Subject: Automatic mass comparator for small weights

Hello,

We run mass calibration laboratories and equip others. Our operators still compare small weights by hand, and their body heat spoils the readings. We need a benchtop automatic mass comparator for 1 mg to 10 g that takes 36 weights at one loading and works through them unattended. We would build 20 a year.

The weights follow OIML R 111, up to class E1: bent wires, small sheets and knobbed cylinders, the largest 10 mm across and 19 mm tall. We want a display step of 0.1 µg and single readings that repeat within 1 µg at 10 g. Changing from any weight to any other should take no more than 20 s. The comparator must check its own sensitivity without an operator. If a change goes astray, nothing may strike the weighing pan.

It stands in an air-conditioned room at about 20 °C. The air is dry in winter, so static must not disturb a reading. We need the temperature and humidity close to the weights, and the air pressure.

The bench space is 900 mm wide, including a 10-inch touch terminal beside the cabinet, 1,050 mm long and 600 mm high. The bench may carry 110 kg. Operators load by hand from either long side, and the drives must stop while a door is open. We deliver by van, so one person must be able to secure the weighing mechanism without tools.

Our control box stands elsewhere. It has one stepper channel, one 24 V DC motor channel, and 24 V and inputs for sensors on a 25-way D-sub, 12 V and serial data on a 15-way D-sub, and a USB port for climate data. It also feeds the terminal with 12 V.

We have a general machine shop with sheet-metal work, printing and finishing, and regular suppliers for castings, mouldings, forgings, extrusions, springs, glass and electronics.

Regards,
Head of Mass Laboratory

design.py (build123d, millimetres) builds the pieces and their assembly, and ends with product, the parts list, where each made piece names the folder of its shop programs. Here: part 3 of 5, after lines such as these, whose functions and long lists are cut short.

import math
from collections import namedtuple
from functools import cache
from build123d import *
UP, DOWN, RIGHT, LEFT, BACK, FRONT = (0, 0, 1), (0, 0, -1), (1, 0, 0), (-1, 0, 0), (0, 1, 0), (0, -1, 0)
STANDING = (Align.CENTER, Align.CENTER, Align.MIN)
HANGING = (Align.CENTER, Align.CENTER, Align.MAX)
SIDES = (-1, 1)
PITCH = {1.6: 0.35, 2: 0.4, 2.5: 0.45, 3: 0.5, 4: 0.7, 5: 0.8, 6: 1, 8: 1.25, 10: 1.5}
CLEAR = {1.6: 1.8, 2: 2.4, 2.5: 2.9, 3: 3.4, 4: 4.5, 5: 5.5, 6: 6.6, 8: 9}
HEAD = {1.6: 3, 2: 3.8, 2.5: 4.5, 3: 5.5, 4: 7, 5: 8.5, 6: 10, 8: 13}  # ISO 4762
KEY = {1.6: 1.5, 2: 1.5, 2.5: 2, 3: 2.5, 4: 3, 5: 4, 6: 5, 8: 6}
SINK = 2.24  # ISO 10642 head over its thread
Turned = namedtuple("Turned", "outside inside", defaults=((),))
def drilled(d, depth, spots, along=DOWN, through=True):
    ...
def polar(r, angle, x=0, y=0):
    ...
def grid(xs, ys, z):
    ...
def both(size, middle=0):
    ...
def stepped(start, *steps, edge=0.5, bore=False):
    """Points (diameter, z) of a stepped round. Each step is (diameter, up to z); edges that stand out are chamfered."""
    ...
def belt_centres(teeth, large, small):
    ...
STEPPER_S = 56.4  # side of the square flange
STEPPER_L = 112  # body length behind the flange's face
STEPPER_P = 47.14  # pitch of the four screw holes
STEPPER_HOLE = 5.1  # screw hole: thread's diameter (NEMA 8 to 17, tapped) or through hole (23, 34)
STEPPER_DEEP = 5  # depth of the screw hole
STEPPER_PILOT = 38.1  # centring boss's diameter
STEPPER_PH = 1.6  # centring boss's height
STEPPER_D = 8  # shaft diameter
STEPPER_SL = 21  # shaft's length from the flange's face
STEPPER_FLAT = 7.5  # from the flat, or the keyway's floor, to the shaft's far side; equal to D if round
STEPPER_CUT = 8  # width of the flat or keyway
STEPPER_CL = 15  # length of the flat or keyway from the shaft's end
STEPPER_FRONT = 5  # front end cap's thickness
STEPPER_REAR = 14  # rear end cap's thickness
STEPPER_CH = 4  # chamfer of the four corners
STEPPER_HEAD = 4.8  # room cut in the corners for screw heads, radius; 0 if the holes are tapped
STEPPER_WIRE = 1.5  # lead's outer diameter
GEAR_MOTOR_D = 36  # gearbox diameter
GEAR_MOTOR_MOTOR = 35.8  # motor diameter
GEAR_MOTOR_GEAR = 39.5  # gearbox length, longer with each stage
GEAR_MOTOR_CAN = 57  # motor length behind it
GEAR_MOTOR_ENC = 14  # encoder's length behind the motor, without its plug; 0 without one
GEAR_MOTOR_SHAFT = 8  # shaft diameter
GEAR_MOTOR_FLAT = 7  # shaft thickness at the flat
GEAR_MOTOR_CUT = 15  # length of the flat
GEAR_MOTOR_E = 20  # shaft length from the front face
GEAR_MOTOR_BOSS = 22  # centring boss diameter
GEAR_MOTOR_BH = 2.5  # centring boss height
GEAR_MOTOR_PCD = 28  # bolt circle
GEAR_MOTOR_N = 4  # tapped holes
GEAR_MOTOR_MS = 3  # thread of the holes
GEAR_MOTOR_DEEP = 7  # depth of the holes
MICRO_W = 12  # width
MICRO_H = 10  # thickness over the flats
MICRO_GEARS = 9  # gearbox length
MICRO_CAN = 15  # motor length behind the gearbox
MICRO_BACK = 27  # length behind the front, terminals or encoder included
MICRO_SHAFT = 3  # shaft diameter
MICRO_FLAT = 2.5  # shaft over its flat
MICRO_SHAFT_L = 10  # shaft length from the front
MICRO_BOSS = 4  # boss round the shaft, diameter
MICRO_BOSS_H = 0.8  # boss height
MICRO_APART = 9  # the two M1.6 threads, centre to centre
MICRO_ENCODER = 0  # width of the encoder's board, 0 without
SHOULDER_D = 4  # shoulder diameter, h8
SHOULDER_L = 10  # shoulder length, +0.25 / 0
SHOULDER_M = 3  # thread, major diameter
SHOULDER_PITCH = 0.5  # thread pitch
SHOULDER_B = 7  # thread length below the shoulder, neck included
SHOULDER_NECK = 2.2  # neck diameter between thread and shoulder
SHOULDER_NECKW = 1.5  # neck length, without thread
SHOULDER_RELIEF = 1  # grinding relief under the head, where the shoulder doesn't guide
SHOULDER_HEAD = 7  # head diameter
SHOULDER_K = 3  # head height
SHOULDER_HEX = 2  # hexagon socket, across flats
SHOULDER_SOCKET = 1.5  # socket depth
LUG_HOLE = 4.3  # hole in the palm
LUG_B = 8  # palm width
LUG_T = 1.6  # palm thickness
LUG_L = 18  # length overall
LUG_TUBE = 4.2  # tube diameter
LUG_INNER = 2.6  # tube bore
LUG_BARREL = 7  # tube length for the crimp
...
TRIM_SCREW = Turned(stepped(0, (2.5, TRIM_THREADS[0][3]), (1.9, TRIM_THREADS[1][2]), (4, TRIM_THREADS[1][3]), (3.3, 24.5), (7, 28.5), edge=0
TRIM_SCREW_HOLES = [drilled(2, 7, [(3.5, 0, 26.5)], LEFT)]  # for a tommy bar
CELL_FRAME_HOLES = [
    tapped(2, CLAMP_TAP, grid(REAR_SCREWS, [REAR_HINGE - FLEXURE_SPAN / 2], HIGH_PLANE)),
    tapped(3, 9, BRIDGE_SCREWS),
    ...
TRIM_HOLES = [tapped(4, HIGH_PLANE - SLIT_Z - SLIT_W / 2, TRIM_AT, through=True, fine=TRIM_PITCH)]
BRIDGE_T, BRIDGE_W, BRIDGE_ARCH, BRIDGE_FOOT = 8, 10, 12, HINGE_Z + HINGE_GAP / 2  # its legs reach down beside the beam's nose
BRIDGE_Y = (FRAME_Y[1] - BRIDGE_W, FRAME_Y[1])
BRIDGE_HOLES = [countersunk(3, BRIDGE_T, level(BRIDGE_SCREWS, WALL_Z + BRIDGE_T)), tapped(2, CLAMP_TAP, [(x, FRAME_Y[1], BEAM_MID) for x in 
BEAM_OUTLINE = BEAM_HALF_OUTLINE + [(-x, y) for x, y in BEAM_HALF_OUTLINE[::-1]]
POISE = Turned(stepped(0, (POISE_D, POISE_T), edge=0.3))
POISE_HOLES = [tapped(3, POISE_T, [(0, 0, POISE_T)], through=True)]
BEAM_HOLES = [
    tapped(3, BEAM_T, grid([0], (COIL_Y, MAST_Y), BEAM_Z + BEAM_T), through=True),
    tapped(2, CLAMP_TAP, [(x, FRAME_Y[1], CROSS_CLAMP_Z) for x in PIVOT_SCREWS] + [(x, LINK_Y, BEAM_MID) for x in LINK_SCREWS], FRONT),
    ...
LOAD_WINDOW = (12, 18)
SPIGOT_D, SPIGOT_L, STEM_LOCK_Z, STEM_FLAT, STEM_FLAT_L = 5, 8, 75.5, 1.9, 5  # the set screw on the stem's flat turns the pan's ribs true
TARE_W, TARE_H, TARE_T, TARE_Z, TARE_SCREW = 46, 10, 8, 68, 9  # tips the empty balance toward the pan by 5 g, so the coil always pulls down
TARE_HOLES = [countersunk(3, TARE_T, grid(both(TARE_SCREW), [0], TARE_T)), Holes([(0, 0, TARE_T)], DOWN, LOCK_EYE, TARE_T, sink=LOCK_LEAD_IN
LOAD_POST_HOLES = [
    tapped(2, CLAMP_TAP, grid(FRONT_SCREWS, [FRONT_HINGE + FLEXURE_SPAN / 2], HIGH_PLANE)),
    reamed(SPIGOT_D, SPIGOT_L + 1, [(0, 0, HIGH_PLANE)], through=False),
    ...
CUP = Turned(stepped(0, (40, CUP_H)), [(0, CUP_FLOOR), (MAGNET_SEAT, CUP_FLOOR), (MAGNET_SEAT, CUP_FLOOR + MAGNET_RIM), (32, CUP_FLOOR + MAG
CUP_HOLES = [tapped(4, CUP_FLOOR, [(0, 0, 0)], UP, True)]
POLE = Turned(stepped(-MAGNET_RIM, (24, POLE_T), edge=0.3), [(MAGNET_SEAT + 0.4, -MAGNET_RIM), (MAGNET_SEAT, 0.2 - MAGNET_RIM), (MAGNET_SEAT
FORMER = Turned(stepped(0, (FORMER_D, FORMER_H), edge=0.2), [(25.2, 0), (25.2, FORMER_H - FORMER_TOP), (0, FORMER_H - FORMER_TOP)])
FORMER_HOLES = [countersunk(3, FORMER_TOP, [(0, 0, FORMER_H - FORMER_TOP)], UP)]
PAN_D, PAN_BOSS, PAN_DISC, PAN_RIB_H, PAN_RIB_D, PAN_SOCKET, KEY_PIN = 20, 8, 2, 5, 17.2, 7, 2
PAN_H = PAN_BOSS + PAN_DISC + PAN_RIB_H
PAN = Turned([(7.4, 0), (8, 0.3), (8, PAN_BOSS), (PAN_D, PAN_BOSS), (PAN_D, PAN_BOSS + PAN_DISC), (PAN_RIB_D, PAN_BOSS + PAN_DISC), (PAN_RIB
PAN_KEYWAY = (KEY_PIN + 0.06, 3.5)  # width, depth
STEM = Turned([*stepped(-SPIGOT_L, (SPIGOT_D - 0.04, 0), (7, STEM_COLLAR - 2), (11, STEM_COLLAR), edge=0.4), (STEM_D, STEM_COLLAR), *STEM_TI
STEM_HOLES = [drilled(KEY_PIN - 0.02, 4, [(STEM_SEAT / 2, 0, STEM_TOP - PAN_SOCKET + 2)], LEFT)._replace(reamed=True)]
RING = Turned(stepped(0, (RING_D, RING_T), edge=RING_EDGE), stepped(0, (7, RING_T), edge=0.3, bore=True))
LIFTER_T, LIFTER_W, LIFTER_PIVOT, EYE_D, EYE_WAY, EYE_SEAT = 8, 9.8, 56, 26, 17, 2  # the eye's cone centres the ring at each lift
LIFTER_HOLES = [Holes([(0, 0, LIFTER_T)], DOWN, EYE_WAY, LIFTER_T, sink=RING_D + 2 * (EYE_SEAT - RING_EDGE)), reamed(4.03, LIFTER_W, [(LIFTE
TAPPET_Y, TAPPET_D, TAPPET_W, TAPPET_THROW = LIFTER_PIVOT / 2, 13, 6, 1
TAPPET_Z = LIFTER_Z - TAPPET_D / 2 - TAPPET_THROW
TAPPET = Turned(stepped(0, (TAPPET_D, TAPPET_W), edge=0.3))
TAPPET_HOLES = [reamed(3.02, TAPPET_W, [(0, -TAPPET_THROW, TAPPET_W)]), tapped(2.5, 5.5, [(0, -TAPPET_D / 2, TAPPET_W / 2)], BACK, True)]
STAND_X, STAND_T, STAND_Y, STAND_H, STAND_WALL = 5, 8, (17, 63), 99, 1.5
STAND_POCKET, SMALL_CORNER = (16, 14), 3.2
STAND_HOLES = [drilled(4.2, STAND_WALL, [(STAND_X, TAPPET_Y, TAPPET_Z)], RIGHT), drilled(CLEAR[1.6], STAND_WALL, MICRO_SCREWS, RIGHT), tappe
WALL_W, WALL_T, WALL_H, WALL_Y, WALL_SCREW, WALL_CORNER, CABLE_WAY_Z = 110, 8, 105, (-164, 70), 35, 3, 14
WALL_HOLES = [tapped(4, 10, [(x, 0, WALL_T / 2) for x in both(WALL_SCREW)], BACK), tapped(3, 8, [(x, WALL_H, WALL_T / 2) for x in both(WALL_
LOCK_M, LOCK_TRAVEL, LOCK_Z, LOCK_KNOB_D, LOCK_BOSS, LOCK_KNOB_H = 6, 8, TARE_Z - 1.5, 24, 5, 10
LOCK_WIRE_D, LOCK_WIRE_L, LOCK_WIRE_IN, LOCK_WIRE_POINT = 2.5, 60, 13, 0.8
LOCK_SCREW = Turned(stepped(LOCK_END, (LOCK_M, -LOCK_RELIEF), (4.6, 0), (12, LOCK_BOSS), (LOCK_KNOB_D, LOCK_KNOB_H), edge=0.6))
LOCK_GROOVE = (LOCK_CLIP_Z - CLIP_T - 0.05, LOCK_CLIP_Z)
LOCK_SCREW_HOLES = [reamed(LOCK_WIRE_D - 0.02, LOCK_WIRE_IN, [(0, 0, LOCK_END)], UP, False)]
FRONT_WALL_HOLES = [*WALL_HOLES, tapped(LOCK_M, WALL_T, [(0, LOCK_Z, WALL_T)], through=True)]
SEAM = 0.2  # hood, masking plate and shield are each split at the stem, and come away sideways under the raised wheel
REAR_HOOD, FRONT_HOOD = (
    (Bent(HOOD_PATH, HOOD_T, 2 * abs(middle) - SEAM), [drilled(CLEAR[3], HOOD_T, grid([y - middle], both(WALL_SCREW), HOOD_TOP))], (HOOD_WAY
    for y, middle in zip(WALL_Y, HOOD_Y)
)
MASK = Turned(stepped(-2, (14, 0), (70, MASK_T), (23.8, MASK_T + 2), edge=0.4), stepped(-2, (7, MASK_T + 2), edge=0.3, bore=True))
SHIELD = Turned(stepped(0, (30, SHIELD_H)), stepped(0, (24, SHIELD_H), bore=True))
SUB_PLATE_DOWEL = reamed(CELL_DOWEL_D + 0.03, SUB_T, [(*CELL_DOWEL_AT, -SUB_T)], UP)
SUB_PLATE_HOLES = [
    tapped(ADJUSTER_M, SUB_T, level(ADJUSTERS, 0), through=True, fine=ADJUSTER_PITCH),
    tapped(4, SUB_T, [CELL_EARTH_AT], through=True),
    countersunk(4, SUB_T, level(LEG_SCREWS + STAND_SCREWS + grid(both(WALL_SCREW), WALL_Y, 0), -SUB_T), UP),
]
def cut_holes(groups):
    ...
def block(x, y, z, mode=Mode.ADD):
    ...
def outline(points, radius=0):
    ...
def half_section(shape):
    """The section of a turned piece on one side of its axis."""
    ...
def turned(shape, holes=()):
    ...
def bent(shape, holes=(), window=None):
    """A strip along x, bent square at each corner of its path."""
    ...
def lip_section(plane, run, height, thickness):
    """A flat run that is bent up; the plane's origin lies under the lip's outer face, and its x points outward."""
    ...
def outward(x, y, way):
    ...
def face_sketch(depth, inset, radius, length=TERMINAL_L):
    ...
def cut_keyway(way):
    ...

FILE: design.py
def make_magazine_apron():
    with BuildPart() as apron:
        with BuildSketch(Plane.XZ.rotated((0, 0, APRON_FROM))):
            with Locations((APRON_R, 0)):
                Rectangle(APRON_T, APRON_H, align=(Align.MIN, Align.MAX))
        revolve(axis=Axis.Z, revolution_arc=APRON_ARC)
        cut_holes(APRON_HOLES)
    return apron.part


def make_port_cap():
    return turned(PORT_CAP)


def make_board_cover():
    x, y = BOX[0] / 2, BOX[1] / 2
    with BuildPart() as cover:
        block(both(x - BOX_RUN), both(y - BOX_RUN), (0, BOX_T))
        for side in SIDES:
            extrude(lip_section(outward(side * x, 0, (side, 0, 0)), BOX_RUN, BOX_H, BOX_T), y - BOX_RUN, both=True)
            extrude(lip_section(outward(0, side * y, (0, side, 0)), BOX_RUN, BOX_H, BOX_T), x - BOX_RUN, both=True)
        with BuildSketch(Plane.YZ.offset(x)):  # way for the lead to the door relay
            with Locations((BOX_AT[1] - RELAY_LEAD_Y, BOX_H)):
                SlotOverall(2 * RELAY_NOTCH, RELAY_NOTCH, rotation=90)
        extrude(amount=-BOX_T, mode=Mode.SUBTRACT)
        with BuildSketch(Plane.XZ.offset(-y)):  # way for the cell cable
            with Locations((CELL_CABLE_X - BOX_AT[0], BOX_H)):
                SlotOverall(2 * BOX_NOTCH_H, BOX_NOTCH_W, rotation=90)
        extrude(amount=BOX_T, mode=Mode.SUBTRACT)
        cut_holes(BOX_HOLES)
    return cover.part


def make_deck():
    with BuildPart() as deck:
        with BuildSketch():
            RectangleRounded(DECK_W, DECK_L, 1)
            with Locations((0, AXLE_Y)):
                Circle(UPPER_GUIDE_PILOT / 2 + 0.5, mode=Mode.SUBTRACT)
            with Locations(*GROMMETS):
                Circle(GROMMET_D / 2, mode=Mode.SUBTRACT)
        extrude(amount=DECK_T)
        cut_holes(DECK_HOLES)
    return deck.part


def make_deck_rim(length, screws):
    with BuildPart() as rim:
        extrude(Plane.YZ * outline([(0, 0), (RIM, 0), (RIM, RIM_WALL), (RIM_WALL, RIM_WALL), (RIM_WALL, RIM), (0, RIM)]), length / 2, dir=RIGHT, both=True)
        cut_holes(rim_holes(screws))
    return rim.part


def make_shelf():
    with BuildPart() as shelf:
        with BuildSketch():
            RectangleRounded(SHELF_W, SHELF_L, 4)
        extrude(amount=SHELF_T)
        cut_holes(SHELF_HOLES)
    return shelf.part


def make_shelf_post():
    with BuildPart() as post:
        Box(SHELF_POST, SHELF_POST, SHELF_POST_L, align=STANDING)
        cut_holes(SHELF_POST_HOLES)
    return post.part


def make_probe_collar():
    with BuildPart() as collar:
        with BuildSketch() as shape:
            Circle(COLLAR_D / 2)
            with Locations((0, -PROBE_OFF / 2)):
                SlotCenterToCenter(PROBE_OFF, EAR_D, rotation=90)
            fillet(shape.vertices().filter_by_position(Axis.Y, -COLLAR_D / 2, -EAR_D / 2), 6)
            Circle(COLLAR_BORE / 2, mode=Mode.SUBTRACT)
        extrude(amount=COLLAR_T)
        cut_holes(COLLAR_HOLES)
    return collar.part


# ================================================================ drives
def make_drive_plate():
    with BuildPart() as plate:
        with BuildSketch():
            with Locations((0, sum(DRIVE_Y) / 2)):
                RectangleRounded(DRIVE_W, DRIVE_Y[1] - DRIVE_Y[0], 10)
        extrude(amount=DRIVE_T)
        cut_holes(DRIVE_PLATE_HOLES)
    return plate.part


def make_carriage():
    with BuildPart() as carriage:
        extrude(outline(CARRIAGE, 7), CARRIAGE_T, dir=UP)
        cut_holes(CARRIAGE_HOLES)
    return carriage.part


def make_bearing_retainer():
    with BuildPart() as retainer:
        with BuildSketch():
            RectangleRounded(50, 50, 5)
            Circle(CARRIAGE_WAY / 2, mode=Mode.SUBTRACT)
        extrude(amount=RETAINER_T)
        cut_holes(RETAINER_HOLES)
    return retainer.part


def make_pulley_spacer():
    return turned(SPACER)


def make_axle_cap():
    return turned(AXLE_CAP)


def make_motor_bracket():
    return bent(MOTOR_BRACKET, MOTOR_BRACKET_HOLES, MOTOR_BRACKET_WINDOW)


def make_switch_flag():
    with BuildPart() as flag:
        with BuildSketch():
            RectangleRounded(FLAG_W, FLAG_H, 2)
        extrude(amount=FLAG_T)
        cut_holes(FLAG_HOLES)
    return flag.part


def make_guide_post():
    return turned(GUIDE_POST)


def make_stop_knob():
    return turned(STOP_KNOB, STOP_KNOB_HOLES)


def lever_outline():
    with BuildSketch(mode=Mode.PRIVATE) as shape:
        add(outline(LEVER))
        fillet([v for v in shape.vertices() if abs(abs(v.Y) - WAIST) < 0.1 and abs(v.X) < FORK_X - 1], LEVER_ROOT)
    return shape.sketch


def make_lift_lever():
    with BuildPart() as lever:
        extrude(lever_outline(), LEVER_T / 2, dir=UP, both=True)
        chamfer([e for e in lever.edges().filter_by(Axis.X) if abs(e.center().Y) > ARM], LEVER_BEVEL)
        cut_holes(LEVER_HOLES)
    return lever.part


def make_pivot_pin():
    return turned(PIVOT_PIN)


def make_bearing_block(size):
    with BuildPart() as block:
        Box(size.width, size.height, BLOCK_T, align=(Align.CENTER, Align.MIN, Align.MIN))
        cut_holes(block_holes(size))
    return block.part


def make_cam_shaft():
    with BuildPart() as shaft:
        revolve(half_section(CAM_SHAFT), Axis.Z)
        for way in CAM_KEYWAYS:
            cut_keyway(way)
    return shaft.part


def make_lift_cam():
    with BuildPart() as cam:
        with Locations((-THROW, 0, 0)):
            Cylinder(CAM_D / 2, CAM_W, align=STANDING)
        Cylinder(CAM_HUB_D / 2, CAM_W + CAM_HUB_L, align=STANDING)
        Box(CAM_KEY_TOP, CAM_KEYWAYS[0].width, CAM_W + CAM_HUB_L, align=(Align.MIN, Align.CENTER, Align.MIN), mode=Mode.SUBTRACT)  # DIN 6885
        cut_holes(CAM_HOLES)
    return cam.part


def make_lift_bracket():
    return bent(LIFT_BRACKET, LIFT_BRACKET_HOLES, LIFT_BRACKET_WINDOW)


def make_switch_bracket():
    return bent(SWITCH_BRACKET, SWITCH_BRACKET_HOLES)

# ================================================================ weighing cell
def make_sub_plate():
    with BuildPart() as plate:
        with BuildSketch():
            with Locations((0, sum(SUB_Y) / 2)):
                RectangleRounded(SUB_W, SUB_Y[1] - SUB_Y[0], 5)
            with Locations(SETTER_AT):
                SlotCenterToCenter(SETTER_SLOT, SETTER_D, rotation=90, mode=Mode.SUBTRACT)
        extrude(amount=-SUB_T)
        cut_holes([SUB_PLATE_DOWEL, *SUB_PLATE_HOLES])
    return plate.part


def make_adjuster():
    with BuildPart() as adjuster:
        revolve(half_section(ADJUSTER), Axis.Z)
        with GridLocations(ADJUSTER_FLATS + 4, 1, 2, 1):  # spanner flats
            Box(4, 20, ADJUSTER_FOOT, align=STANDING, mode=Mode.SUBTRACT)
    return adjuster.part


def make_cell_eccentric():
    with BuildPart() as eccentric:
        revolve(half_section(SETTER), Axis.Z)
        with Locations((0, 0, SETTER_L)):
            with GridLocations(SETTER_FLATS + 4, 1, 2, 1):  # spanner flats
                Box(4, SETTER_D, SETTER_FLAT_L, align=HANGING, mode=Mode.SUBTRACT)
        cut_holes(SETTER_HOLES)
    return eccentric.part


def make_cell_frame():
    with BuildPart() as frame:
        block(both(FRAME_HALF), FRAME_Y, (0, HIGH_PLANE))
        block(both(FRAME_HALF), (PAD_Y, FRAME_Y[1]), (WALL_Z, HIGH_PLANE), Mode.SUBTRACT)
        block(both(ROOM_HALF), FRAME_Y, (0, LOW_PLANE), Mode.SUBTRACT)  # tunnel for the lower guide
        room = outline([(-ROOM_HALF, PAD_Y), (ROOM_HALF, PAD_Y), (ROOM_HALF, FRAME_HALF), (-ROOM_HALF, FRAME_HALF)], FRAME_CORNER)
        extrude(Pos(Z=ROOM_Z) * room, WALL_Z - ROOM_Z, dir=UP, mode=Mode.SUBTRACT)
        tunnel = outline([(-ROOM_HALF, PAD_Y), (ROOM_HALF, PAD_Y), (ROOM_HALF, FRAME_HALF), (-ROOM_HALF, FRAME_HALF)], FRAME_CORNER / 2)
        extrude(tunnel, TUNNEL_Z, dir=UP, mode=Mode.SUBTRACT)
        block(both(TAIL_SLOT / 2), (FRAME_Y[0], PAD_Y), (TAIL_FLOOR, HIGH_PLANE), Mode.SUBTRACT)
        with BuildSketch(Plane.XZ.offset(-PAD_Y)):  # slits under the corner-load arms
            for side in SIDES:
                for a, b in zip(SLIT, SLIT[1:]):
                    with Locations((side * (a[0] + b[0]) / 2, (a[1] + b[1]) / 2)):
                        SlotCenterToCenter(math.dist(a, b), SLIT_W, rotation=90 * (a[0] == b[0]))
        extrude(amount=PAD_Y - FRAME_Y[0], mode=Mode.SUBTRACT)
        for side in SIDES:  # pockets for the trim nuts and their springs
            pocket = outline([(side * x, z) for x, z in ((TRIM_POCKET_X, TRIM_POCKET_Z), (FRAME_HALF + SLIT_W, TRIM_POCKET_Z), (FRAME_HALF + SLIT_W, SLIT_Z + SLIT_W / 2), (TRIM_POCKET_X, SLIT_Z + SLIT_W / 2))], SLIT_W / 2)
            extrude(Plane.XZ.offset(-FRAME_Y[0]) * pocket, TRIM_POCKET_Y - FRAME_Y[0], dir=BACK, mode=Mode.SUBTRACT)
        cut_holes(CELL_FRAME_HOLES + TRIM_HOLES)
    return frame.part


def make_trim_screw():
    return turned(TRIM_SCREW, TRIM_SCREW_HOLES)


def make_trim_nut():
    with BuildPart() as nut:
        Box(TRIM_NUT_W, TRIM_NUT_W, TRIM_NUT_L, align=STANDING)
        cut_holes(TRIM_NUT_HOLES)
    return nut.part


def make_trim_spring():
    return make_sleeve(TRIM_SPRING_D - 2 * TRIM_WIRE, TRIM_SPRING_D, TRIM_SPRING_L, 0)


def make_transport_screw():
    with BuildPart() as screw:
        revolve(half_section(LOCK_SCREW), Axis.Z)
        with BuildSketch(Plane.XY.offset(LOCK_GROOVE[0])):
            Circle(LOCK_M)
            Circle(CLIP_GROOVE / 2, mode=Mode.SUBTRACT)
        extrude(amount=LOCK_GROOVE[1] - LOCK_GROOVE[0], mode=Mode.SUBTRACT)
        cut_holes(LOCK_SCREW_HOLES)
    return screw.part


def make_transport_wire():
    return turned(Turned(stepped(0, (LOCK_WIRE_D, LOCK_WIRE_L), edge=LOCK_WIRE_POINT)))


def make_stop_plate():
    with BuildPart() as plate:
        block((FRAME_Y[1], LOAD_DEPTH), both(STOP_PLATE_H / 2), (0, STOP_PLATE_T))
        cut_holes(STOP_PLATE_HOLES)
    return plate.part


def make_trim_weight():
    return turned(POISE, POISE_HOLES)


def make_pivot_bridge():
    with BuildPart() as bridge:
        block(both(FRAME_HALF), BRIDGE_Y, (WALL_Z, WALL_Z + BRIDGE_T))
        block(both(CROSS_HALF), BRIDGE_Y, (BRIDGE_FOOT, WALL_Z))
        block(both(BRIDGE_ARCH), BRIDGE_Y, (BRIDGE_FOOT, WALL_Z), Mode.SUBTRACT)
        cut_holes(BRIDGE_HOLES)
    return bridge.part


def make_beam():
    with BuildPart() as beam:
        extrude(Pos(Z=BEAM_Z) * outline(BEAM_OUTLINE), BEAM_T, dir=UP)
        block(both(NOSE_HALF), CROSS_Y, (CROSS_Z[1], BEAM_Z))
        block(both(CROSS_HALF), CROSS_Y, CROSS_Z)  # the crossbar hangs under the pivot's necks
        cut_holes(BEAM_HOLES)
    return beam.part


def make_load_post():
    with BuildPart() as post:
        block(both(LOAD_HALF), both(LOAD_DEPTH), (LOW_PLANE, HIGH_PLANE))
        block(both(LOAD_HALF), (LOAD_DEPTH, LINK_Y), LUG_Z)
        with BuildSketch(Plane.XZ):
            with Locations((0, BEAM_MID)):
                RectangleRounded(*LOAD_WINDOW, SMALL_CORNER)
        extrude(amount=LOAD_DEPTH, both=True, mode=Mode.SUBTRACT)
        cut_holes(LOAD_POST_HOLES)
    return post.part


def make_tare_weight():
    with BuildPart() as weight:
        with BuildSketch():
            RectangleRounded(TARE_W, TARE_H, 1)
        extrude(amount=TARE_T)
        cut_holes(TARE_HOLES)
    return weight.part


def make_parallel_guide():
    front, rear = FRONT_X[1] + STRIP_W / 2 + 1, REAR_X[1] + STRIP_W / 2 + 1
    with BuildPart() as guide:
        with BuildSketch():
            add(outline([(-rear, GUIDE_Y[0]), (rear, GUIDE_Y[0]), (front, GUIDE_Y[1]), (-front, GUIDE_Y[1])], 1))
            add(outline([(6 - rear, GUIDE_Y[0] + GUIDE_BAR), (rear - 6, GUIDE_Y[0] + GUIDE_BAR), (front - 5, GUIDE_Y[1] - GUIDE_BAR), (5 - front, GUIDE_Y[1] - GUIDE_BAR)], 3), mode=Mode.SUBTRACT)
        extrude(amount=GUIDE_T)
        cut_holes(GUIDE_HOLES)
    return guide.part


def spring_strip(span, waists):
    with BuildPart() as strip:
        with BuildSketch():
            RectangleRounded(STRIP_W, span + 2 * STRIP_END, 1)
            with Locations(*[(x, y) for x in both(STRIP_W / 2) for y in waists]):
                Circle((STRIP_W - STRIP_WAIST) / 2, mode=Mode.SUBTRACT)
            with GridLocations(CLAMP_PITCH, span, 2, 2):
                Circle(CLAMP_HOLE / 2, mode=Mode.SUBTRACT)
        extrude(amount=STRIP_T)
        with Locations(*[(0, y, NECK_T) for y in waists]):
            Box(STRIP_W, NECK_L, STRIP_T, align=STANDING, mode=Mode.SUBTRACT)
    return strip.part


@cache
def make_flexure():
    return spring_strip(FLEXURE_SPAN, [0])


def make_link():
    return spring_strip(LINK_SPAN, both(LINK_WAIST))


def make_clamp_plate():
    with BuildPart() as plate:
        with BuildSketch():
            RectangleRounded(STRIP_W, 2 * STRIP_END, 1)
            with GridLocations(CLAMP_PITCH, 1, 2, 1):
                Circle(CLAMP_HOLE / 2, mode=Mode.SUBTRACT)
        extrude(amount=CLAMP_T)
    return plate.part


def make_magnet_cup():
    return turned(CUP, CUP_HOLES)


def make_pole_piece():
    return turned(POLE)


def make_coil_former():
    return turned(FORMER, FORMER_HOLES)


def make_pan_stem():
    with BuildPart() as stem:
        revolve(half_section(STEM), Axis.Z)
        block(both(SPIGOT_D), (STEM_FLAT, SPIGOT_D), both(STEM_FLAT_L / 2, STEM_LOCK_Z - HIGH_PLANE), Mode.SUBTRACT)
        cut_holes(STEM_HOLES)
    return stem.part


def make_pan():
    with BuildPart() as pan:
        revolve(half_section(PAN), Axis.Z)
        with Locations((0, 0, PAN_H)):
            with GridLocations(RIB_PITCH, 1, RIBS + 1, 1):
                Box(RIB_GAP, PAN_D, PAN_RIB_H, align=HANGING, mode=Mode.SUBTRACT)
        Box(PAN_D, *PAN_KEYWAY, align=STANDING, mode=Mode.SUBTRACT)
    return pan.part


def make_ring_weight():
    return turned(RING)


def make_lifter():
    with BuildPart() as lifter:
        with BuildSketch() as shape:
            Circle(EYE_D / 2)
            Rectangle(LIFTER_W, LIFTER_PIVOT + 5, align=(Align.CENTER, Align.MIN))
            fillet(shape.vertices().filter_by_position(Axis.Y, 1, EYE_D), SMALL_CORNER)
        extrude(amount=LIFTER_T)
        cut_holes(LIFTER_HOLES)
    return lifter.part


def make_lifter_cam():
    return turned(TAPPET, TAPPET_HOLES)


def make_lifter_stand():
    with BuildPart() as stand:
        block((STAND_X, STAND_X + STAND_T), STAND_Y, (0, STAND_H))
        with BuildSketch(Plane.YZ.offset(STAND_X + STAND_WALL)):  # pocket for the gear motor
            with Locations((TAPPET_Y, TAPPET_Z)):
                RectangleRounded(*STAND_POCKET, SMALL_CORNER)
        extrude(amount=STAND_T, mode=Mode.SUBTRACT)
        cut_holes(STAND_HOLES)
    return stand.part


def make_cell_wall(board=False):
    with BuildPart() as wall:
        with BuildSketch() as shape:
            Rectangle(WALL_W, WALL_H, align=(Align.CENTER, Align.MIN))
            fillet(shape.vertices().group_by(Axis.Y)[-1], WALL_CORNER)
            if board:
                with Locations((0, CABLE_WAY_Z)):
                    Circle(GROMMET_D / 2, mode=Mode.SUBTRACT)
        extrude(amount=WALL_T)
        cut_holes(WALL_HOLES if board else FRONT_WALL_HOLES)
    return wall.part


def make_cell_hood():
    return bent(*REAR_HOOD)


def make_front_hood():
    return bent(*FRONT_HOOD)


def turned_half(shape):
    with BuildPart() as half:
        revolve(half_section(shape), Axis.Z)
        split(bisect_by=Plane.YZ.offset(SEAM / 2), keep=Keep.TOP)
    return half.part


def make_masking_plate():
    return turned_half(MASK)


def make_pan_shield():
    return turned_half(SHIELD)


# ================================================================ bought parts
def hexagon(flats, z0, z1, mode=Mode.ADD):
    extrude(Pos(Z=z0) * Face(Wire.make_polygon([(*polar(flats / math.sqrt(3), 60 * k), 0) for k in range(6)])), z1 - z0, dir=UP, mode=mode)


@cache
def make_screw(kind, m, length):
    shank = [(CONE_TIP * m, -length), (m, (1 - CONE_TIP) * m / 2 - length)] if kind == "ISO4027" else [(0.76 * m, -length), (m, 0.12 * m - length)]
    head = {
        "ISO4762": lambda: [(m, 0), (HEAD[m], 0), (HEAD[m], 0.9 * m), (0.9 * HEAD[m], m)],
        "ISO10642": lambda: [(m, -0.62 * m), (SINK * m, 0)],
        "ISO7380": lambda: [(m, 0), (1.9 * m, 0), (1.9 * m, 0.08 * m), (1.7 * m, 0.22 * m), (0.9 * m, 0.55 * m)],
        "ISO7045": lambda: [(m, 0), (1.87 * m, 0), (1.87 * m, 0.35 * m), (1.1 * m, 0.8 * m)],
        "TAPPING": lambda: [(m, 0), (1.9 * m, 0), (1.9 * m, 0.45 * m), (1.25 * m, 0.83 * m)],
        "ISO4026": lambda: [(m, 0)],
        "ISO4027": lambda: [(m, 0)],
        "ISO1207": lambda: [(m, 0), (1.9 * m, 0), (1.9 * m, 0.65 * m)],
    }[kind]()
    top = head[-1][1]
    with BuildPart() as screw:
        revolve(half_section(Turned(shank + head)), Axis.Z)
        if kind in ("ISO7045", "TAPPING", "ISO1207"):
            with Locations((0, 0, top)):
                for turn in (0,) if kind == "ISO1207" else (0, 90):
                    Box(2 * m if kind == "ISO1207" else m, 0.25 * m, 0.35 * m, rotation=(0, 0, turn), align=HANGING, mode=Mode.SUBTRACT)
        else:
            hexagon(KEY[m] if kind == "ISO4762" else 0.5 * m if kind in ("ISO4026", "ISO4027") else 0.62 * m, top - 0.42 * m, top, Mode.SUBTRACT)
    return screw.part


@cache
def make_sleeve(bore, d, length, edge=0.3):
    return turned(Turned(stepped(0, (d, length), edge=edge), stepped(0, (bore, length), edge=edge / 2, bore=True) if bore else ()))


BEARINGS = {"6004": (20, 42, 12), "6001": (12, 28, 8), "608": (8, 22, 7)}


def make_bearing_ring(name, outer):
    bore, d, width = BEARINGS[name]
    between = bore + 0.32 * (d - bore)
    return make_sleeve(between + 0.2, d, width) if outer else make_sleeve(bore, between, width)


@cache
def make_key(width, length):
    with BuildPart() as key:
        with BuildSketch():
            SlotOverall(length, width)
        extrude(amount=width)
    return key.part


def make_thin_nut():
    with BuildPart() as nut:
        hexagon(13, 0, NUT_T)
        Hole(4)
    return nut.part


def make_nut():
    with BuildPart() as nut:
        hexagon(NUT_FLATS, 0, NUT_H)
        Hole(2)
    return nut.part


def make_e_clip():
    with BuildPart() as clip:
        with BuildSketch():
            Circle(CLIP_D / 2)
            Circle(CLIP_GROOVE / 2, mode=Mode.SUBTRACT)
            Rectangle(CLIP_D, CLIP_MOUTH, align=(Align.MIN, Align.CENTER), mode=Mode.SUBTRACT)
        extrude(amount=CLIP_T)
    return clip.part


def make_lock_nut():
    with BuildPart() as nut:
        hexagon(10, 0, LOCK_NUT_METAL)
        with Locations((0, 0, LOCK_NUT_METAL)):
            Cone(4.7, 4, LOCK_NUT_T - LOCK_NUT_METAL, align=STANDING)
        Hole(3)
    return nut.part


def make_cable_tie():
    r = TIE_BUNDLE / 2
    with BuildPart() as tie:
        with Locations((-r - TIE_T / 2, 0, -r - TIE_HEAD_H / 2)):
            Box(TIE_HEAD_L, TIE_HEAD_W, TIE_HEAD_H)
            fillet(tie.edges().filter_by(Axis.Z), TIE_HEAD_L / 5)
            fillet(tie.faces().sort_by(Axis.Z)[0].edges(), TIE_T / 3)
            Box(TIE_T * 2, TIE_W + 0.6, TIE_HEAD_H, mode=Mode.SUBTRACT)  # the slot for the tail
            Box(TIE_T, TIE_W, TIE_HEAD_H)  # the tail, cut flush
        with BuildSketch(Plane.XZ):  # the strap leaves the head sideways and comes back down into it
            Circle(r + TIE_T)
            with Locations((-(r + TIE_T) / 2, -(r + TIE_T) / 2)):
                Rectangle(r + TIE_T, r + TIE_T)
            Circle(r, mode=Mode.SUBTRACT)
            with Locations((-r / 2, -r / 2)):
                Rectangle(r, r, mode=Mode.SUBTRACT)
        extrude(amount=TIE_W / 2, both=True)
        with BuildSketch(Plane((-TIE_UP, 0, -TIE_ASIDE), BACK, RIGHT)):  # the screw eye
            Circle(TIE_HOLE)
            with Locations((0, TIE_HOLE / 2 + 0.5)):
                Rectangle(1.4 * TIE_HOLE, TIE_HOLE + 1)
            Circle(TIE_HOLE / 2, mode=Mode.SUBTRACT)
        extrude(amount=TIE_EYE_T)
    return tie.part


def make_foot():
    with BuildPart() as foot:
        revolve(half_section(Turned([(FOOT_D - 1, -FOOT_H), (FOOT_D, 0.5 - FOOT_H), (FOOT_D, 8 - FOOT_H), (14, 13 - FOOT_H), (10, 13 - FOOT_H), (10, 17), (8.5, 18)])), Axis.Z)
        hexagon(14, -4, 0)
    return foot.part


def make_post_cap():
    with BuildPart() as cap:
        with BuildSketch():
            RectangleRounded(PROFILE, PROFILE, CORNER_R)
        extrude(amount=CAP_T)
        Cylinder(CORE / 2 + 0.02, 8, align=HANGING)
    return cap.part


@cache
def make_glass(width, height, thickness):
    with BuildPart() as glass:
        Box(width, height, thickness, align=STANDING)
    return glass.part


def d_shape(width, height):
    lean = height * math.tan(math.radians(10))
    return outline([(lean - width / 2, -height / 2), (width / 2 - lean, -height / 2), (width / 2, height / 2), (-width / 2, height / 2)], 2)


def make_dsub_shell(ways):
    size = DSUB[ways]
    with BuildPart() as shell:
        with BuildSketch():
            RectangleRounded(size["screws"] + 6, 12.5, 1)
            with GridLocations(size["screws"], 1, 2, 1):
                Circle(1.55, mode=Mode.SUBTRACT)
        extrude(amount=1)
        extrude(d_shape(size["shell"] + 1.6, 8.2), 6.5, dir=UP)
        extrude(d_shape(size["shell"] + 0.8, 7.4), 6.5, dir=UP, mode=Mode.SUBTRACT)
        with BuildSketch():
            RectangleRounded(size["rear"], DSUB_REAR_H, 1)
            Rectangle(size["shell"], 9.5, mode=Mode.SUBTRACT)
        extrude(amount=-DSUB_REAR_L)
    return shell.part


def make_dsub_body(ways):
    with BuildPart() as body:
        extrude(d_shape(DSUB[ways]["shell"] + 0.8, 7.4), 6.7, dir=UP)
        Box(DSUB[ways]["shell"], 9.5, 9, align=HANGING)
        for row, count in ((1.42, ways // 2 + 1), (-1.42, ways // 2)):
            with Locations((0, row, 6.7)):
                with GridLocations(2.77, 1, count, 1):
                    Hole(0.55, 4)
    return body.part


def make_jack_screw():
    with BuildPart() as screw:
        hexagon(4.75, 0, 5)
        Cylinder(1.5, 5, align=HANGING)
        with Locations((0, 0, 5)):
            Hole(1.4, 4)
    return screw.part


def make_usb_socket():
    with BuildPart() as socket:
        revolve(half_section(Turned([(20, -24), (20, -12), (22, -12), (22, 0), (28.5, 0), (28.5, 1.5), (26.5, 2.5)])), Axis.Z)
        with Locations((0, 0, 2.5)):  # USB-A mouth and tongue
            Box(14.5, 9.5, 0.8, align=HANGING, mode=Mode.SUBTRACT)
            Box(12.5, 5.1, 10, align=HANGING, mode=Mode.SUBTRACT)
        with Locations((0, -4.5, 2.5)):  # notch for a plug's latch
            Box(4, 2.5, 4, align=HANGING, mode=Mode.SUBTRACT)
        with Locations((0, 1, 1)):
            Box(11.1, 1.8, 9, align=HANGING)
    return socket.part


def make_usb_nut():
    with BuildPart() as nut:
        hexagon(25, -4, 0)
        Hole(11)
    return nut.part


def make_touch_glass():
    with BuildPart() as glass:
        extrude(face_sketch(0, RIM_LAND + TOUCH_PLAY, RIM_R - RIM_LAND - TOUCH_PLAY), -TOUCH_T)
        with BuildSketch(FACE):
            with Locations((SCREEN_AT, 0)):
                Rectangle(SCREEN_L, SCREEN_W)
        extrude(amount=-TOUCH_T, mode=Mode.SUBTRACT)
        with BuildSketch(FACE):  # windows of the hand sensors and the camera
            with Locations(*[(7.5, y) for y in both(101)]):
                SlotOverall(13, 6, rotation=90)
            with Locations((7.5, 0)):
                Circle(3.5)
            with Locations((7.5, 12), (7.5, 88)):  # signal lamps
                Circle(1)
        extrude(amount=-0.4, mode=Mode.SUBTRACT)
    return glass.part


def make_glass_tape():
    inset, room = RIM_LAND + TOUCH_PLAY + TAPE_INSET, SCREEN_ROOM + TAPE_INSET
    with BuildPart() as tape:
        extrude(face_sketch(TOUCH_T, inset, RIM_R - inset), -TAPE_T)
        with BuildSketch(FACE.offset(-TOUCH_T)):
            with Locations((SCREEN_AT, 0)):
                RectangleRounded(SCREEN_L + 2 * room, SCREEN_W + 2 * room, room)
        extrude(amount=-TAPE_T, mode=Mode.SUBTRACT)
    return tape.part


def make_display():
    with BuildPart() as display:
        with Locations(FACE.location * Pos(SCREEN_AT, 0, 0)):
            Box(SCREEN_L, SCREEN_W, TOUCH_T, align=HANGING)
        with Locations(FACE.location * Pos(SCREEN_AT, 0, -TOUCH_T)):
            Box(SCREEN_L + 4, SCREEN_W + 4, 5, align=HANGING)
    return display.part


def make_pulley(teeth, bore, hub_d, hub_l, flange_d, key=None, screw=0):
    tip = teeth * BELT_PITCH / math.tau - 0.42
    length = hub_l + PULLEY_FACE + 2 * PULLEY_FLANGE
    with BuildPart() as pulley:
        with BuildSketch(Plane.XY.offset(hub_l + PULLEY_FLANGE)):
            Circle(tip)
            with PolarLocations(tip, teeth):
                add(outline([(0.3, 1.7), (-1.95, 0.9), (-1.95, -0.9), (0.3, -1.7)]), mode=Mode.SUBTRACT)
        extrude(amount=PULLEY_FACE)
        with Locations((0, 0, hub_l), (0, 0, length - PULLEY_FLANGE)):
            Cylinder(flange_d / 2, PULLEY_FLANGE, align=STANDING)
        Cylinder(hub_d / 2, hub_l, align=STANDING)
        Cylinder(bore / 2, length, align=STANDING, mode=Mode.SUBTRACT)
        if key:
            Box(bore / 2 + key[1], key[0], length, align=(Align.MIN, Align.CENTER, Align.MIN), mode=Mode.SUBTRACT)
        if screw:
            cut_holes([drilled(screw, hub_d / 2, [(0, hub_d / 2, hub_l / 2)], FRONT)])
    return pulley.part


def make_belt(teeth, large, small, phase=0):
    """The large pulley stands at the origin, the small one on +x. The first tooth lies so many pitches from the far side of the large one."""
    centres, r1, r2 = belt_centres(teeth, large, small), large * BELT_PITCH / math.tau, small * BELT_PITCH / math.tau
    a = math.asin((r1 - r2) / centres)
    wrap, run = r1 * (math.pi / 2 + a), centres * math.cos(a)

    def point(s, h):  # s along the pitch line from the far side of the large pulley, h outside it
        if s > teeth * BELT_PITCH / 2 or s < 0:
            x, y = point(teeth * BELT_PITCH - s if s > 0 else -s, h)
            return x, -y
        if s < wrap:
            return polar(r1 + h, 180 - math.degrees(s / r1))
        if s < wrap + run:
            return (r1 + h) * math.sin(a) + (s - wrap) * math.cos(a), (r1 + h) * math.cos(a) - (s - wrap) * math.sin(a)
        return polar(r2 + h, 90 - math.degrees(a + (s - wrap - run) / r2), centres)

    tooth = [(-u, h) for u, h in BELT_TOOTH[::-1]] + BELT_TOOTH
    p, q = point(wrap, BELT_LAND), point(wrap + run, BELT_LAND)
    with BuildPart() as belt:
        with BuildSketch():
            with BuildLine():
                Line(p, q)
                ThreePointArc(q, (centres + r2 + BELT_LAND, 0), (q[0], -q[1]))
                Line((q[0], -q[1]), (p[0], -p[1]))
                ThreePointArc((p[0], -p[1]), (-r1 - BELT_LAND, 0), p)
            make_face()
            add(outline([point((k + phase) * BELT_PITCH + u, -BELT_LAND - h) for k in range(teeth) for u, h in tooth]), mode=Mode.SUBTRACT)
        extrude(amount=BELT_W / 2, both=True)
    return belt.part


def make_roller_stud():
    with BuildPart() as stud:
        revolve(half_section(Turned([(5, -STUD_L), (6, 0.5 - STUD_L), (6, 0), (12, 0), (12, 0.5), (9, 0.5), (9, ROLLER_W + 0.7), (12, ROLLER_W + 0.7), (12, ROLLER_W + 1.2)])), Axis.Z)
        hexagon(4, ROLLER_W - 2, ROLLER_W + 1.2, Mode.SUBTRACT)
    return stud.part


def make_null_sensor():
    with BuildPart() as sensor:
        Box(32, 12, 2.5, align=STANDING)
        Box(14, 12, 13, align=STANDING)
        block(both(7), (-10, -6), (0, 13))
        block(both(2.5), (-6.5, 6), (0, 13), Mode.SUBTRACT)
        cut_holes([drilled(3.2, 2.5, grid(both(13), [0], 2.5))])
    return sensor.part


def make_lamp():
    with BuildPart() as lamp:
        Box(14, LAMP_L, LAMP_T, align=STANDING)
        cut_holes([drilled(CLEAR[3], LAMP_T, grid([0], both(LAMP_L / 2 - 8), LAMP_T))])
    return lamp.part


def make_transmitter():
    with BuildPart() as box:
        Box(100, 30, 2, align=STANDING)
        with BuildSketch():
            RectangleRounded(*TRANSMITTER_BODY[:2], 4)
        extrude(amount=TRANSMITTER_BODY[2])
        cut_holes([drilled(CLEAR[3], 2, grid(both(TRANSMITTER_SCREW), [0], 2))])
    return box.part


def make_grommet():
    return turned(Turned([(GROMMET_D + 4, -2), (GROMMET_D + 4, 0), (GROMMET_D, 0), (GROMMET_D, DECK_T), (GROMMET_D + 4, DECK_T), (GROMMET_D + 4, DECK_T + 2)], [(GROMMET_BORE, -2), (GROMMET_BORE, DECK_T + 2)]))


def make_cable_seal(ways):
    with BuildPart() as seal:
        with BuildSketch():
            Circle(GROMMET_BORE / 2 + 0.02)
            for d, place in ways.values():
                with Locations(place):
                    Circle(d / 2, mode=Mode.SUBTRACT)
        extrude(amount=DECK_T)
    return seal.part


@cache
def make_tape(length, width, thickness):
    with BuildPart() as tape:
        Box(length, width, thickness, align=STANDING)
    return tape.part

def make_test_weight():
    return turned(Turned([(9.4, 0), (10, 0.3), (10, 13.5), (8.6, 14.2), (5.6, 14.6), (5.6, 16), (8.6, 16.8), (9, 17.6), (8.6, 18.4), (6, 19)]))  # OIML R 111, 10 g


@cache
def make_standoff(length):
    with BuildPart() as standoff:
        Cylinder(0.59 * STANDOFF_AF, length, align=STANDING)
        chamfer(standoff.edges().filter_by(GeomType.CIRCLE), 0.08 * STANDOFF_AF)
        with BuildSketch():
            RegularPolygon(STANDOFF_AF / 2, 6, major_radius=False, rotation=30)
        extrude(amount=length, mode=Mode.INTERSECT)
        with Locations((0, 0, length)):
            Cylinder(1.5, min(length - 1.5, STANDOFF_STUD), align=HANGING, mode=Mode.SUBTRACT)
        Cylinder(1.5 - 0.65 * PITCH[3], STANDOFF_NECK, align=HANGING)
        with Locations((0, 0, -STANDOFF_NECK)):
            Cylinder(1.5, STANDOFF_STUD - STANDOFF_NECK, align=HANGING)
        chamfer(standoff.edges().group_by(Axis.Z)[0], 0.6 * PITCH[3])
    return standoff.part


def stepper_body(top, tall):
    """A length of the body behind the flange, with room for the screw heads."""
    with BuildPart() as block:
        with Locations((0, 0, top - tall / 2)):
            Box(STEPPER_S, STEPPER_S, tall)
        chamfer(block.edges().filter_by(Axis.Z), STEPPER_CH)
        if STEPPER_HEAD:
            for a in (45, 135, 225, 315):
                with Locations(Location((0, 0, 0), (0, 0, a)) * Location((STEPPER_P * 0.7071, 0, top - tall / 2))):
                    Cylinder(STEPPER_HEAD, tall, mode=Mode.SUBTRACT)
                    Box(STEPPER_S, 2 * STEPPER_HEAD, tall, align=(Align.MIN, Align.CENTER, Align.CENTER), mode=Mode.SUBTRACT)
    return block.part


def make_stepper_caps():
    with BuildPart() as caps:
        with Locations((0, 0, -STEPPER_FRONT / 2)):
            Box(STEPPER_S, STEPPER_S, STEPPER_FRONT)
        chamfer(caps.edges().filter_by(Axis.Z), STEPPER_CH)
        with Locations((0, 0, STEPPER_PH / 2)):
            Cylinder(STEPPER_PILOT / 2, STEPPER_PH)
        with Locations((0, 0, STEPPER_PH)):
            Hole(STEPPER_D / 2 + 0.1, STEPPER_PH + STEPPER_FRONT - 1)
            CounterBoreHole(STEPPER_D / 2 + 0.1, STEPPER_D * 0.9, 0.6, STEPPER_PH + 1)  # shallow recess in front of the bearing
        with Locations(*[(x, y, 0) for x in (-STEPPER_P / 2, STEPPER_P / 2) for y in (-STEPPER_P / 2, STEPPER_P / 2)]):
            Hole(STEPPER_HOLE / 2, STEPPER_DEEP)
        add(stepper_body(STEPPER_REAR - STEPPER_L, STEPPER_REAR))
        with Locations((0, -STEPPER_S / 2, STEPPER_REAR * 0.6 - STEPPER_L)):
            Box(4 * STEPPER_WIRE + 1.5, 4, STEPPER_WIRE + 1.5, mode=Mode.SUBTRACT)  # where the leads come out
        if not STEPPER_HEAD:
            with Locations(*[(x, y, -STEPPER_L + 0.6) for x in (-STEPPER_P / 2, STEPPER_P / 2) for y in (-STEPPER_P / 2, STEPPER_P / 2)]):
                Cylinder((STEPPER_S - STEPPER_P) / 4, 1.2, mode=Mode.SUBTRACT)  # the case screws' heads lie in these
    return caps.part


def make_stepper_stator():
    return stepper_body(-STEPPER_FRONT, STEPPER_L - STEPPER_FRONT - STEPPER_REAR)


def make_stepper_shaft():
    low = 1.2 - STEPPER_FRONT
    with BuildPart() as shaft:
        with Locations((0, 0, (STEPPER_SL + low) / 2)):
            Cylinder(STEPPER_D / 2, STEPPER_SL - low)
        chamfer(shaft.edges().group_by(Axis.Z)[-1], 0.06 * STEPPER_D)
        if STEPPER_FLAT < STEPPER_D:
            with Locations((0, STEPPER_FLAT - STEPPER_D / 2, STEPPER_SL - STEPPER_CL / 2)):
                Box(STEPPER_CUT, STEPPER_D, STEPPER_CL, align=(Align.CENTER, Align.MIN, Align.CENTER), mode=Mode.SUBTRACT)
    return shaft.part


def make_stepper_leads():
    with BuildPart() as leads:  # the first 12 mm of about 300
        with Locations(*[Location((k * STEPPER_WIRE * 1.05, -STEPPER_S / 2 - 5, STEPPER_REAR * 0.6 - STEPPER_L), (90, 0, 0)) for k in (-1.5, -0.5, 0.5, 1.5)]):
            Cylinder(STEPPER_WIRE / 2, 14)
    return leads.part


def make_gear_motor_gearbox():
    with BuildPart() as box:
        with Locations((0, 0, -GEAR_MOTOR_GEAR / 2)):
            Cylinder(GEAR_MOTOR_D / 2, GEAR_MOTOR_GEAR)
        chamfer(box.edges(), 0.4)
        with BuildSketch(Plane.XY.offset(-GEAR_MOTOR_DEEP - 1), Plane.XY.offset(2 - GEAR_MOTOR_GEAR)):
            Circle(GEAR_MOTOR_D / 2)
            Circle(GEAR_MOTOR_D / 2 - 0.4, mode=Mode.SUBTRACT)
        extrude(amount=0.5, mode=Mode.SUBTRACT)  # joints of front cover, ring gear and motor flange
        with Locations((0, 0, GEAR_MOTOR_BH / 2)):
            Cylinder(GEAR_MOTOR_BOSS / 2, GEAR_MOTOR_BH)
        with PolarLocations(GEAR_MOTOR_PCD / 2, GEAR_MOTOR_N, 45):
            Cylinder(GEAR_MOTOR_MS / 2, 2 * GEAR_MOTOR_DEEP, mode=Mode.SUBTRACT)
        Cylinder(GEAR_MOTOR_SHAFT / 2 + 0.1, 2 * GEAR_MOTOR_DEEP, mode=Mode.SUBTRACT)
    return box.part


def make_gear_motor_motor():
    end = -GEAR_MOTOR_GEAR - GEAR_MOTOR_CAN
    with BuildPart() as motor:
        with Locations((0, 0, end + GEAR_MOTOR_CAN / 2)):
            Cylinder(GEAR_MOTOR_MOTOR / 2, GEAR_MOTOR_CAN)
        fillet(motor.edges().group_by(Axis.Z)[0], GEAR_MOTOR_MOTOR * 0.03)
        with Locations((0, 0, end + GEAR_MOTOR_CAN * 0.45)):
            Cylinder(GEAR_MOTOR_MOTOR / 2 + 0.08, GEAR_MOTOR_CAN * 0.6)  # flux ring rolled round the can
        if GEAR_MOTOR_ENC:
            with Locations((0, 0, end - GEAR_MOTOR_ENC / 2)):
                Cylinder(GEAR_MOTOR_MOTOR * 0.45, GEAR_MOTOR_ENC)  # encoder under its cap
            with Locations((0, -GEAR_MOTOR_MOTOR * 0.2, end - GEAR_MOTOR_ENC - 2)):
                Box(15, 5, 5)  # six-way plug
            with Locations((0, -GEAR_MOTOR_MOTOR * 0.2, end - GEAR_MOTOR_ENC - 3)):
                Box(13, 3.6, 4, mode=Mode.SUBTRACT)
        else:
            with Locations((0, 0, end - 1)):
                Cylinder(GEAR_MOTOR_MOTOR * 0.16, 2)  # rear bearing
            with Locations((GEAR_MOTOR_MOTOR * 0.33, 0, end - 2.5), (-GEAR_MOTOR_MOTOR * 0.33, 0, end - 2.5)):
                Box(0.5, GEAR_MOTOR_MOTOR * 0.09, 7)  # terminals
    return motor.part


def make_gear_motor_shaft():
    with BuildPart() as shaft:
        with Locations((0, 0, (GEAR_MOTOR_E - GEAR_MOTOR_DEEP) / 2)):
            Cylinder(GEAR_MOTOR_SHAFT / 2, GEAR_MOTOR_E + GEAR_MOTOR_DEEP)
        chamfer(shaft.edges().group_by(Axis.Z)[-1], 0.4)
        with Locations((GEAR_MOTOR_FLAT, 0, GEAR_MOTOR_E - GEAR_MOTOR_CUT / 2)):
            Box(GEAR_MOTOR_SHAFT, GEAR_MOTOR_SHAFT, GEAR_MOTOR_CUT, mode=Mode.SUBTRACT)  # the flat
    return shaft.part


def make_micro_motor():
    end = -MICRO_GEARS - MICRO_CAN
    top = Align.CENTER, Align.CENTER, Align.MAX
    with BuildPart() as motor:
        Box(MICRO_W, MICRO_H, 1.5, align=top)  # front plate
        with Locations((0, 0, -MICRO_GEARS + 1)):
            Box(MICRO_W, MICRO_H, 1, align=top)
        with Locations((MICRO_W / 2 - 1.1, 1.1 - MICRO_H / 2, -0.5), (1.1 - MICRO_W / 2, MICRO_H / 2 - 1.1, -0.5)):
            Cylinder(1, MICRO_GEARS - 1, align=top)  # posts between the plates
        with Locations((-1.8, -1.8, 0.8 - MICRO_GEARS)):
            Cylinder(2.9, 3.2, align=(Align.CENTER, Align.CENTER, Align.MIN))  # a middle gear
        Cylinder(MICRO_BOSS / 2, MICRO_BOSS_H, align=(Align.CENTER, Align.CENTER, Align.MIN))
        Cylinder(MICRO_SHAFT / 2 + 0.03, 4, mode=Mode.SUBTRACT)
        with Locations((-MICRO_APART / 2, 0, 0), (MICRO_APART / 2, 0, 0)):
            Cylinder(0.8, 4, mode=Mode.SUBTRACT)
        with BuildSketch(Plane.XY.offset(-MICRO_GEARS)):
            Circle(MICRO_W / 2)
            Rectangle(MICRO_W + 1, MICRO_H, mode=Mode.INTERSECT)
        extrude(amount=-MICRO_CAN)
        with Locations((0, 0, end)):
            Cylinder(2.5, 1, align=top)  # rear bearing
        with Locations((-4, 0, end), (4, 0, end)):
            Box(0.4, 1.8, 3, align=top)  # terminals
        if MICRO_ENCODER:
            with Locations((0, 0, end - 2)):
                Box(MICRO_ENCODER, MICRO_H, 1, align=top)
                Cylinder(0.5, 4, align=top)
            with Locations((0, 0, -MICRO_BACK)):
                Cylinder(3.8, 3, align=(Align.CENTER, Align.CENTER, Align.MIN))  # magnet on the motor's rear shaft
    return motor.part


def make_micro_shaft():
    with BuildPart() as shaft:
        with Locations((0, 0, -4.5)):
            Cylinder(MICRO_SHAFT / 2, MICRO_SHAFT_L + 4.5, align=(Align.CENTER, Align.CENTER, Align.MIN))
        with Locations((0, MICRO_FLAT - MICRO_SHAFT / 2, MICRO_BOSS_H + 0.2)):
            Box(MICRO_SHAFT, MICRO_SHAFT, MICRO_SHAFT_L, align=(Align.CENTER, Align.MIN, Align.MIN), mode=Mode.SUBTRACT)
        with BuildSketch(Plane.XY.offset(-4.5)):
            Circle(3.3)
            with PolarLocations(3.5, 22):
                Rectangle(0.9, 0.5)  # teeth of the last gear
        extrude(amount=2.8)
    return shaft.part


def make_shoulder_screw():
    down = (Align.CENTER, Align.CENTER, Align.MAX)
    with BuildPart() as screw:
        with Locations((0, 0, SHOULDER_L + SHOULDER_K)):
            Cylinder(SHOULDER_HEAD / 2, SHOULDER_K, align=down)
        chamfer(screw.edges().group_by(Axis.Z)[-1], 0.04 * SHOULDER_HEAD)
        with BuildSketch(Plane.XY.offset(SHOULDER_L + SHOULDER_K)):
            RegularPolygon(SHOULDER_HEX / 2, 6, major_radius=False)
        extrude(amount=-SHOULDER_SOCKET, mode=Mode.SUBTRACT)
        with Locations((0, 0, SHOULDER_L)):
            Cylinder(0.47 * SHOULDER_D, SHOULDER_RELIEF, align=down)
        with Locations((0, 0, SHOULDER_L - SHOULDER_RELIEF)):
            Cylinder(SHOULDER_D / 2, SHOULDER_L - SHOULDER_RELIEF, align=down)  # the ground shoulder
        chamfer(screw.edges().group_by(Axis.Z)[0], 0.03 * SHOULDER_D)
        Cylinder(SHOULDER_NECK / 2, SHOULDER_NECKW, align=down)
        with Locations((0, 0, -SHOULDER_NECKW)):
            Cylinder(SHOULDER_M / 2, SHOULDER_B - SHOULDER_NECKW, align=down)  # the thread, at its major diameter
        chamfer(screw.edges().group_by(Axis.Z)[0], 0.6 * SHOULDER_PITCH)
    return screw.part


def make_earth_lug():
    end = LUG_L - LUG_B / 2
    with BuildPart() as lug:
        with BuildSketch():
            Circle(LUG_B / 2)
            with Locations((LUG_B / 4, 0)):
                Rectangle(LUG_B / 2 + 0.2, LUG_B)
            Circle(LUG_HOLE / 2, mode=Mode.SUBTRACT)
        extrude(amount=LUG_T)
        with BuildSketch(Plane.YZ.offset(LUG_B / 2)):  # the flat palm opens into the tube
            with Locations((0, LUG_T / 2)):
                RectangleRounded(LUG_B, LUG_T, 0.2 * LUG_T)
        with BuildSketch(Plane.YZ.offset(end - LUG_BARREL)):
            with Locations((0, LUG_TUBE / 2)):
                RectangleRounded(LUG_TUBE, LUG_TUBE, LUG_TUBE / 2 - 0.02)  # as good as round
        loft()
        with BuildSketch(Plane.YZ.offset(end - LUG_BARREL)):
            with Locations((0, LUG_TUBE / 2)):
                Circle(LUG_TUBE / 2)
        extrude(amount=LUG_BARREL)
        with BuildSketch(Plane.YZ.offset(end)):
            with Locations((0, LUG_TUBE / 2)):
                Circle(LUG_INNER / 2)
        extrude(amount=-LUG_BARREL, mode=Mode.SUBTRACT)
        with Locations((end - LUG_BARREL + 1.3, 0, LUG_TUBE)):
            Cylinder(0.8, LUG_TUBE, mode=Mode.SUBTRACT)  # to see that the wire is home
    return lug.part


# ================================================================ placing
WHERE, SETS, STANDARD = {}, {}, {}


def at(origin, z=UP, x=None):
    return Plane(tuple(origin), x_dir=x, z_dir=z).location


def lay(name, piece, places):
    """Copies of a piece. Places may be sorted by the sub-assembly that they belong to."""
    for group, spots in places.items() if isinstance(places, dict) else [(None, places)]:
        for place in spots if isinstance(spots, list) else [spots]:
            copy = f"{name}-{len(SETS.setdefault(name, [])) + 1}"
            WHERE[copy] = place
            SETS[name].append(copy)
            SETS.setdefault((name, group), []).append(copy)
            yield place * piece


def screws(name, kind, m, length, places):
    STANDARD[name] = f"{kind} {m}x{length}" if kind == "TAPPING" else f"{kind} M{m}x{length}"
    return lay(name, make_screw(kind, m, length), places)


def heads(frame, holes, proud=0):
    """Where the screws of a row of holes bear."""
    return [frame * at(p, -Vector(holes.along)) * Pos(Z=proud - holes.seat_depth) for p in holes.spots]


def edgings(length, roof=False):
    """The strips along sides of that length, round the roof or round every other opening."""
    places = {}
    for name, (frame, width, height) in OPENINGS.items():
        for across, along, way in ((height, width, Vector(BACK)), (width, height, Vector(RIGHT))):
            if along == length and roof == (name == "roof"):
                places.setdefault(name, []).extend(frame * at(way * (side * across / 2), Vector(UP).cross(way * -side), UP) for side in SIDES)
    return places


def rail_ends(length, inset, out=0):
    return [Pos(out, 0, side * (length / 2 - inset)) * at((0, 0, 0), RIGHT if out else (0, 0, -side)) for side in SIDES]


WALLS = {"near": at((0, -POST_Y, 0), FRONT, RIGHT), "far": at((0, POST_Y, 0), BACK, LEFT), "left": at((-POST_X, 0, 0), LEFT, FRONT), "right": at((POST_X, 0, 0), RIGHT, BACK)}
ENDS, FLANKS = ("near", "far"), {"left": -1, "right": 1}
OPENINGS = {"roof": (Pos(Z=TOP_Z), END_SPAN, SIDE_SPAN)}
RAILS = {}
for wall, frame in WALLS.items():
    span = END_SPAN if wall in ENDS else SIDE_SPAN
    OPENINGS[f"{wall} upper"] = (frame * Pos(0, UPPER_Z), span, UPPER_SPAN)
    OPENINGS[f"{wall} lower"] = (frame * Pos(0, LOWER_Z), span, LOWER_SPAN) if wall in ENDS else (frame * Pos(0, SKIRT_Z), span, SKIRT_SPAN)
    RAILS[f"{wall} top"] = (frame * at((0, TOP_Z, 0), RIGHT, BACK), span)
    for tier, z in (("low", LOW_Z), ("mid", MID_Z), *[("sill", SILL_Z)] * (wall in FLANKS)):
        RAILS[f"{wall} {tier}"] = (frame * at((0, z, 0), RIGHT, UP), span)
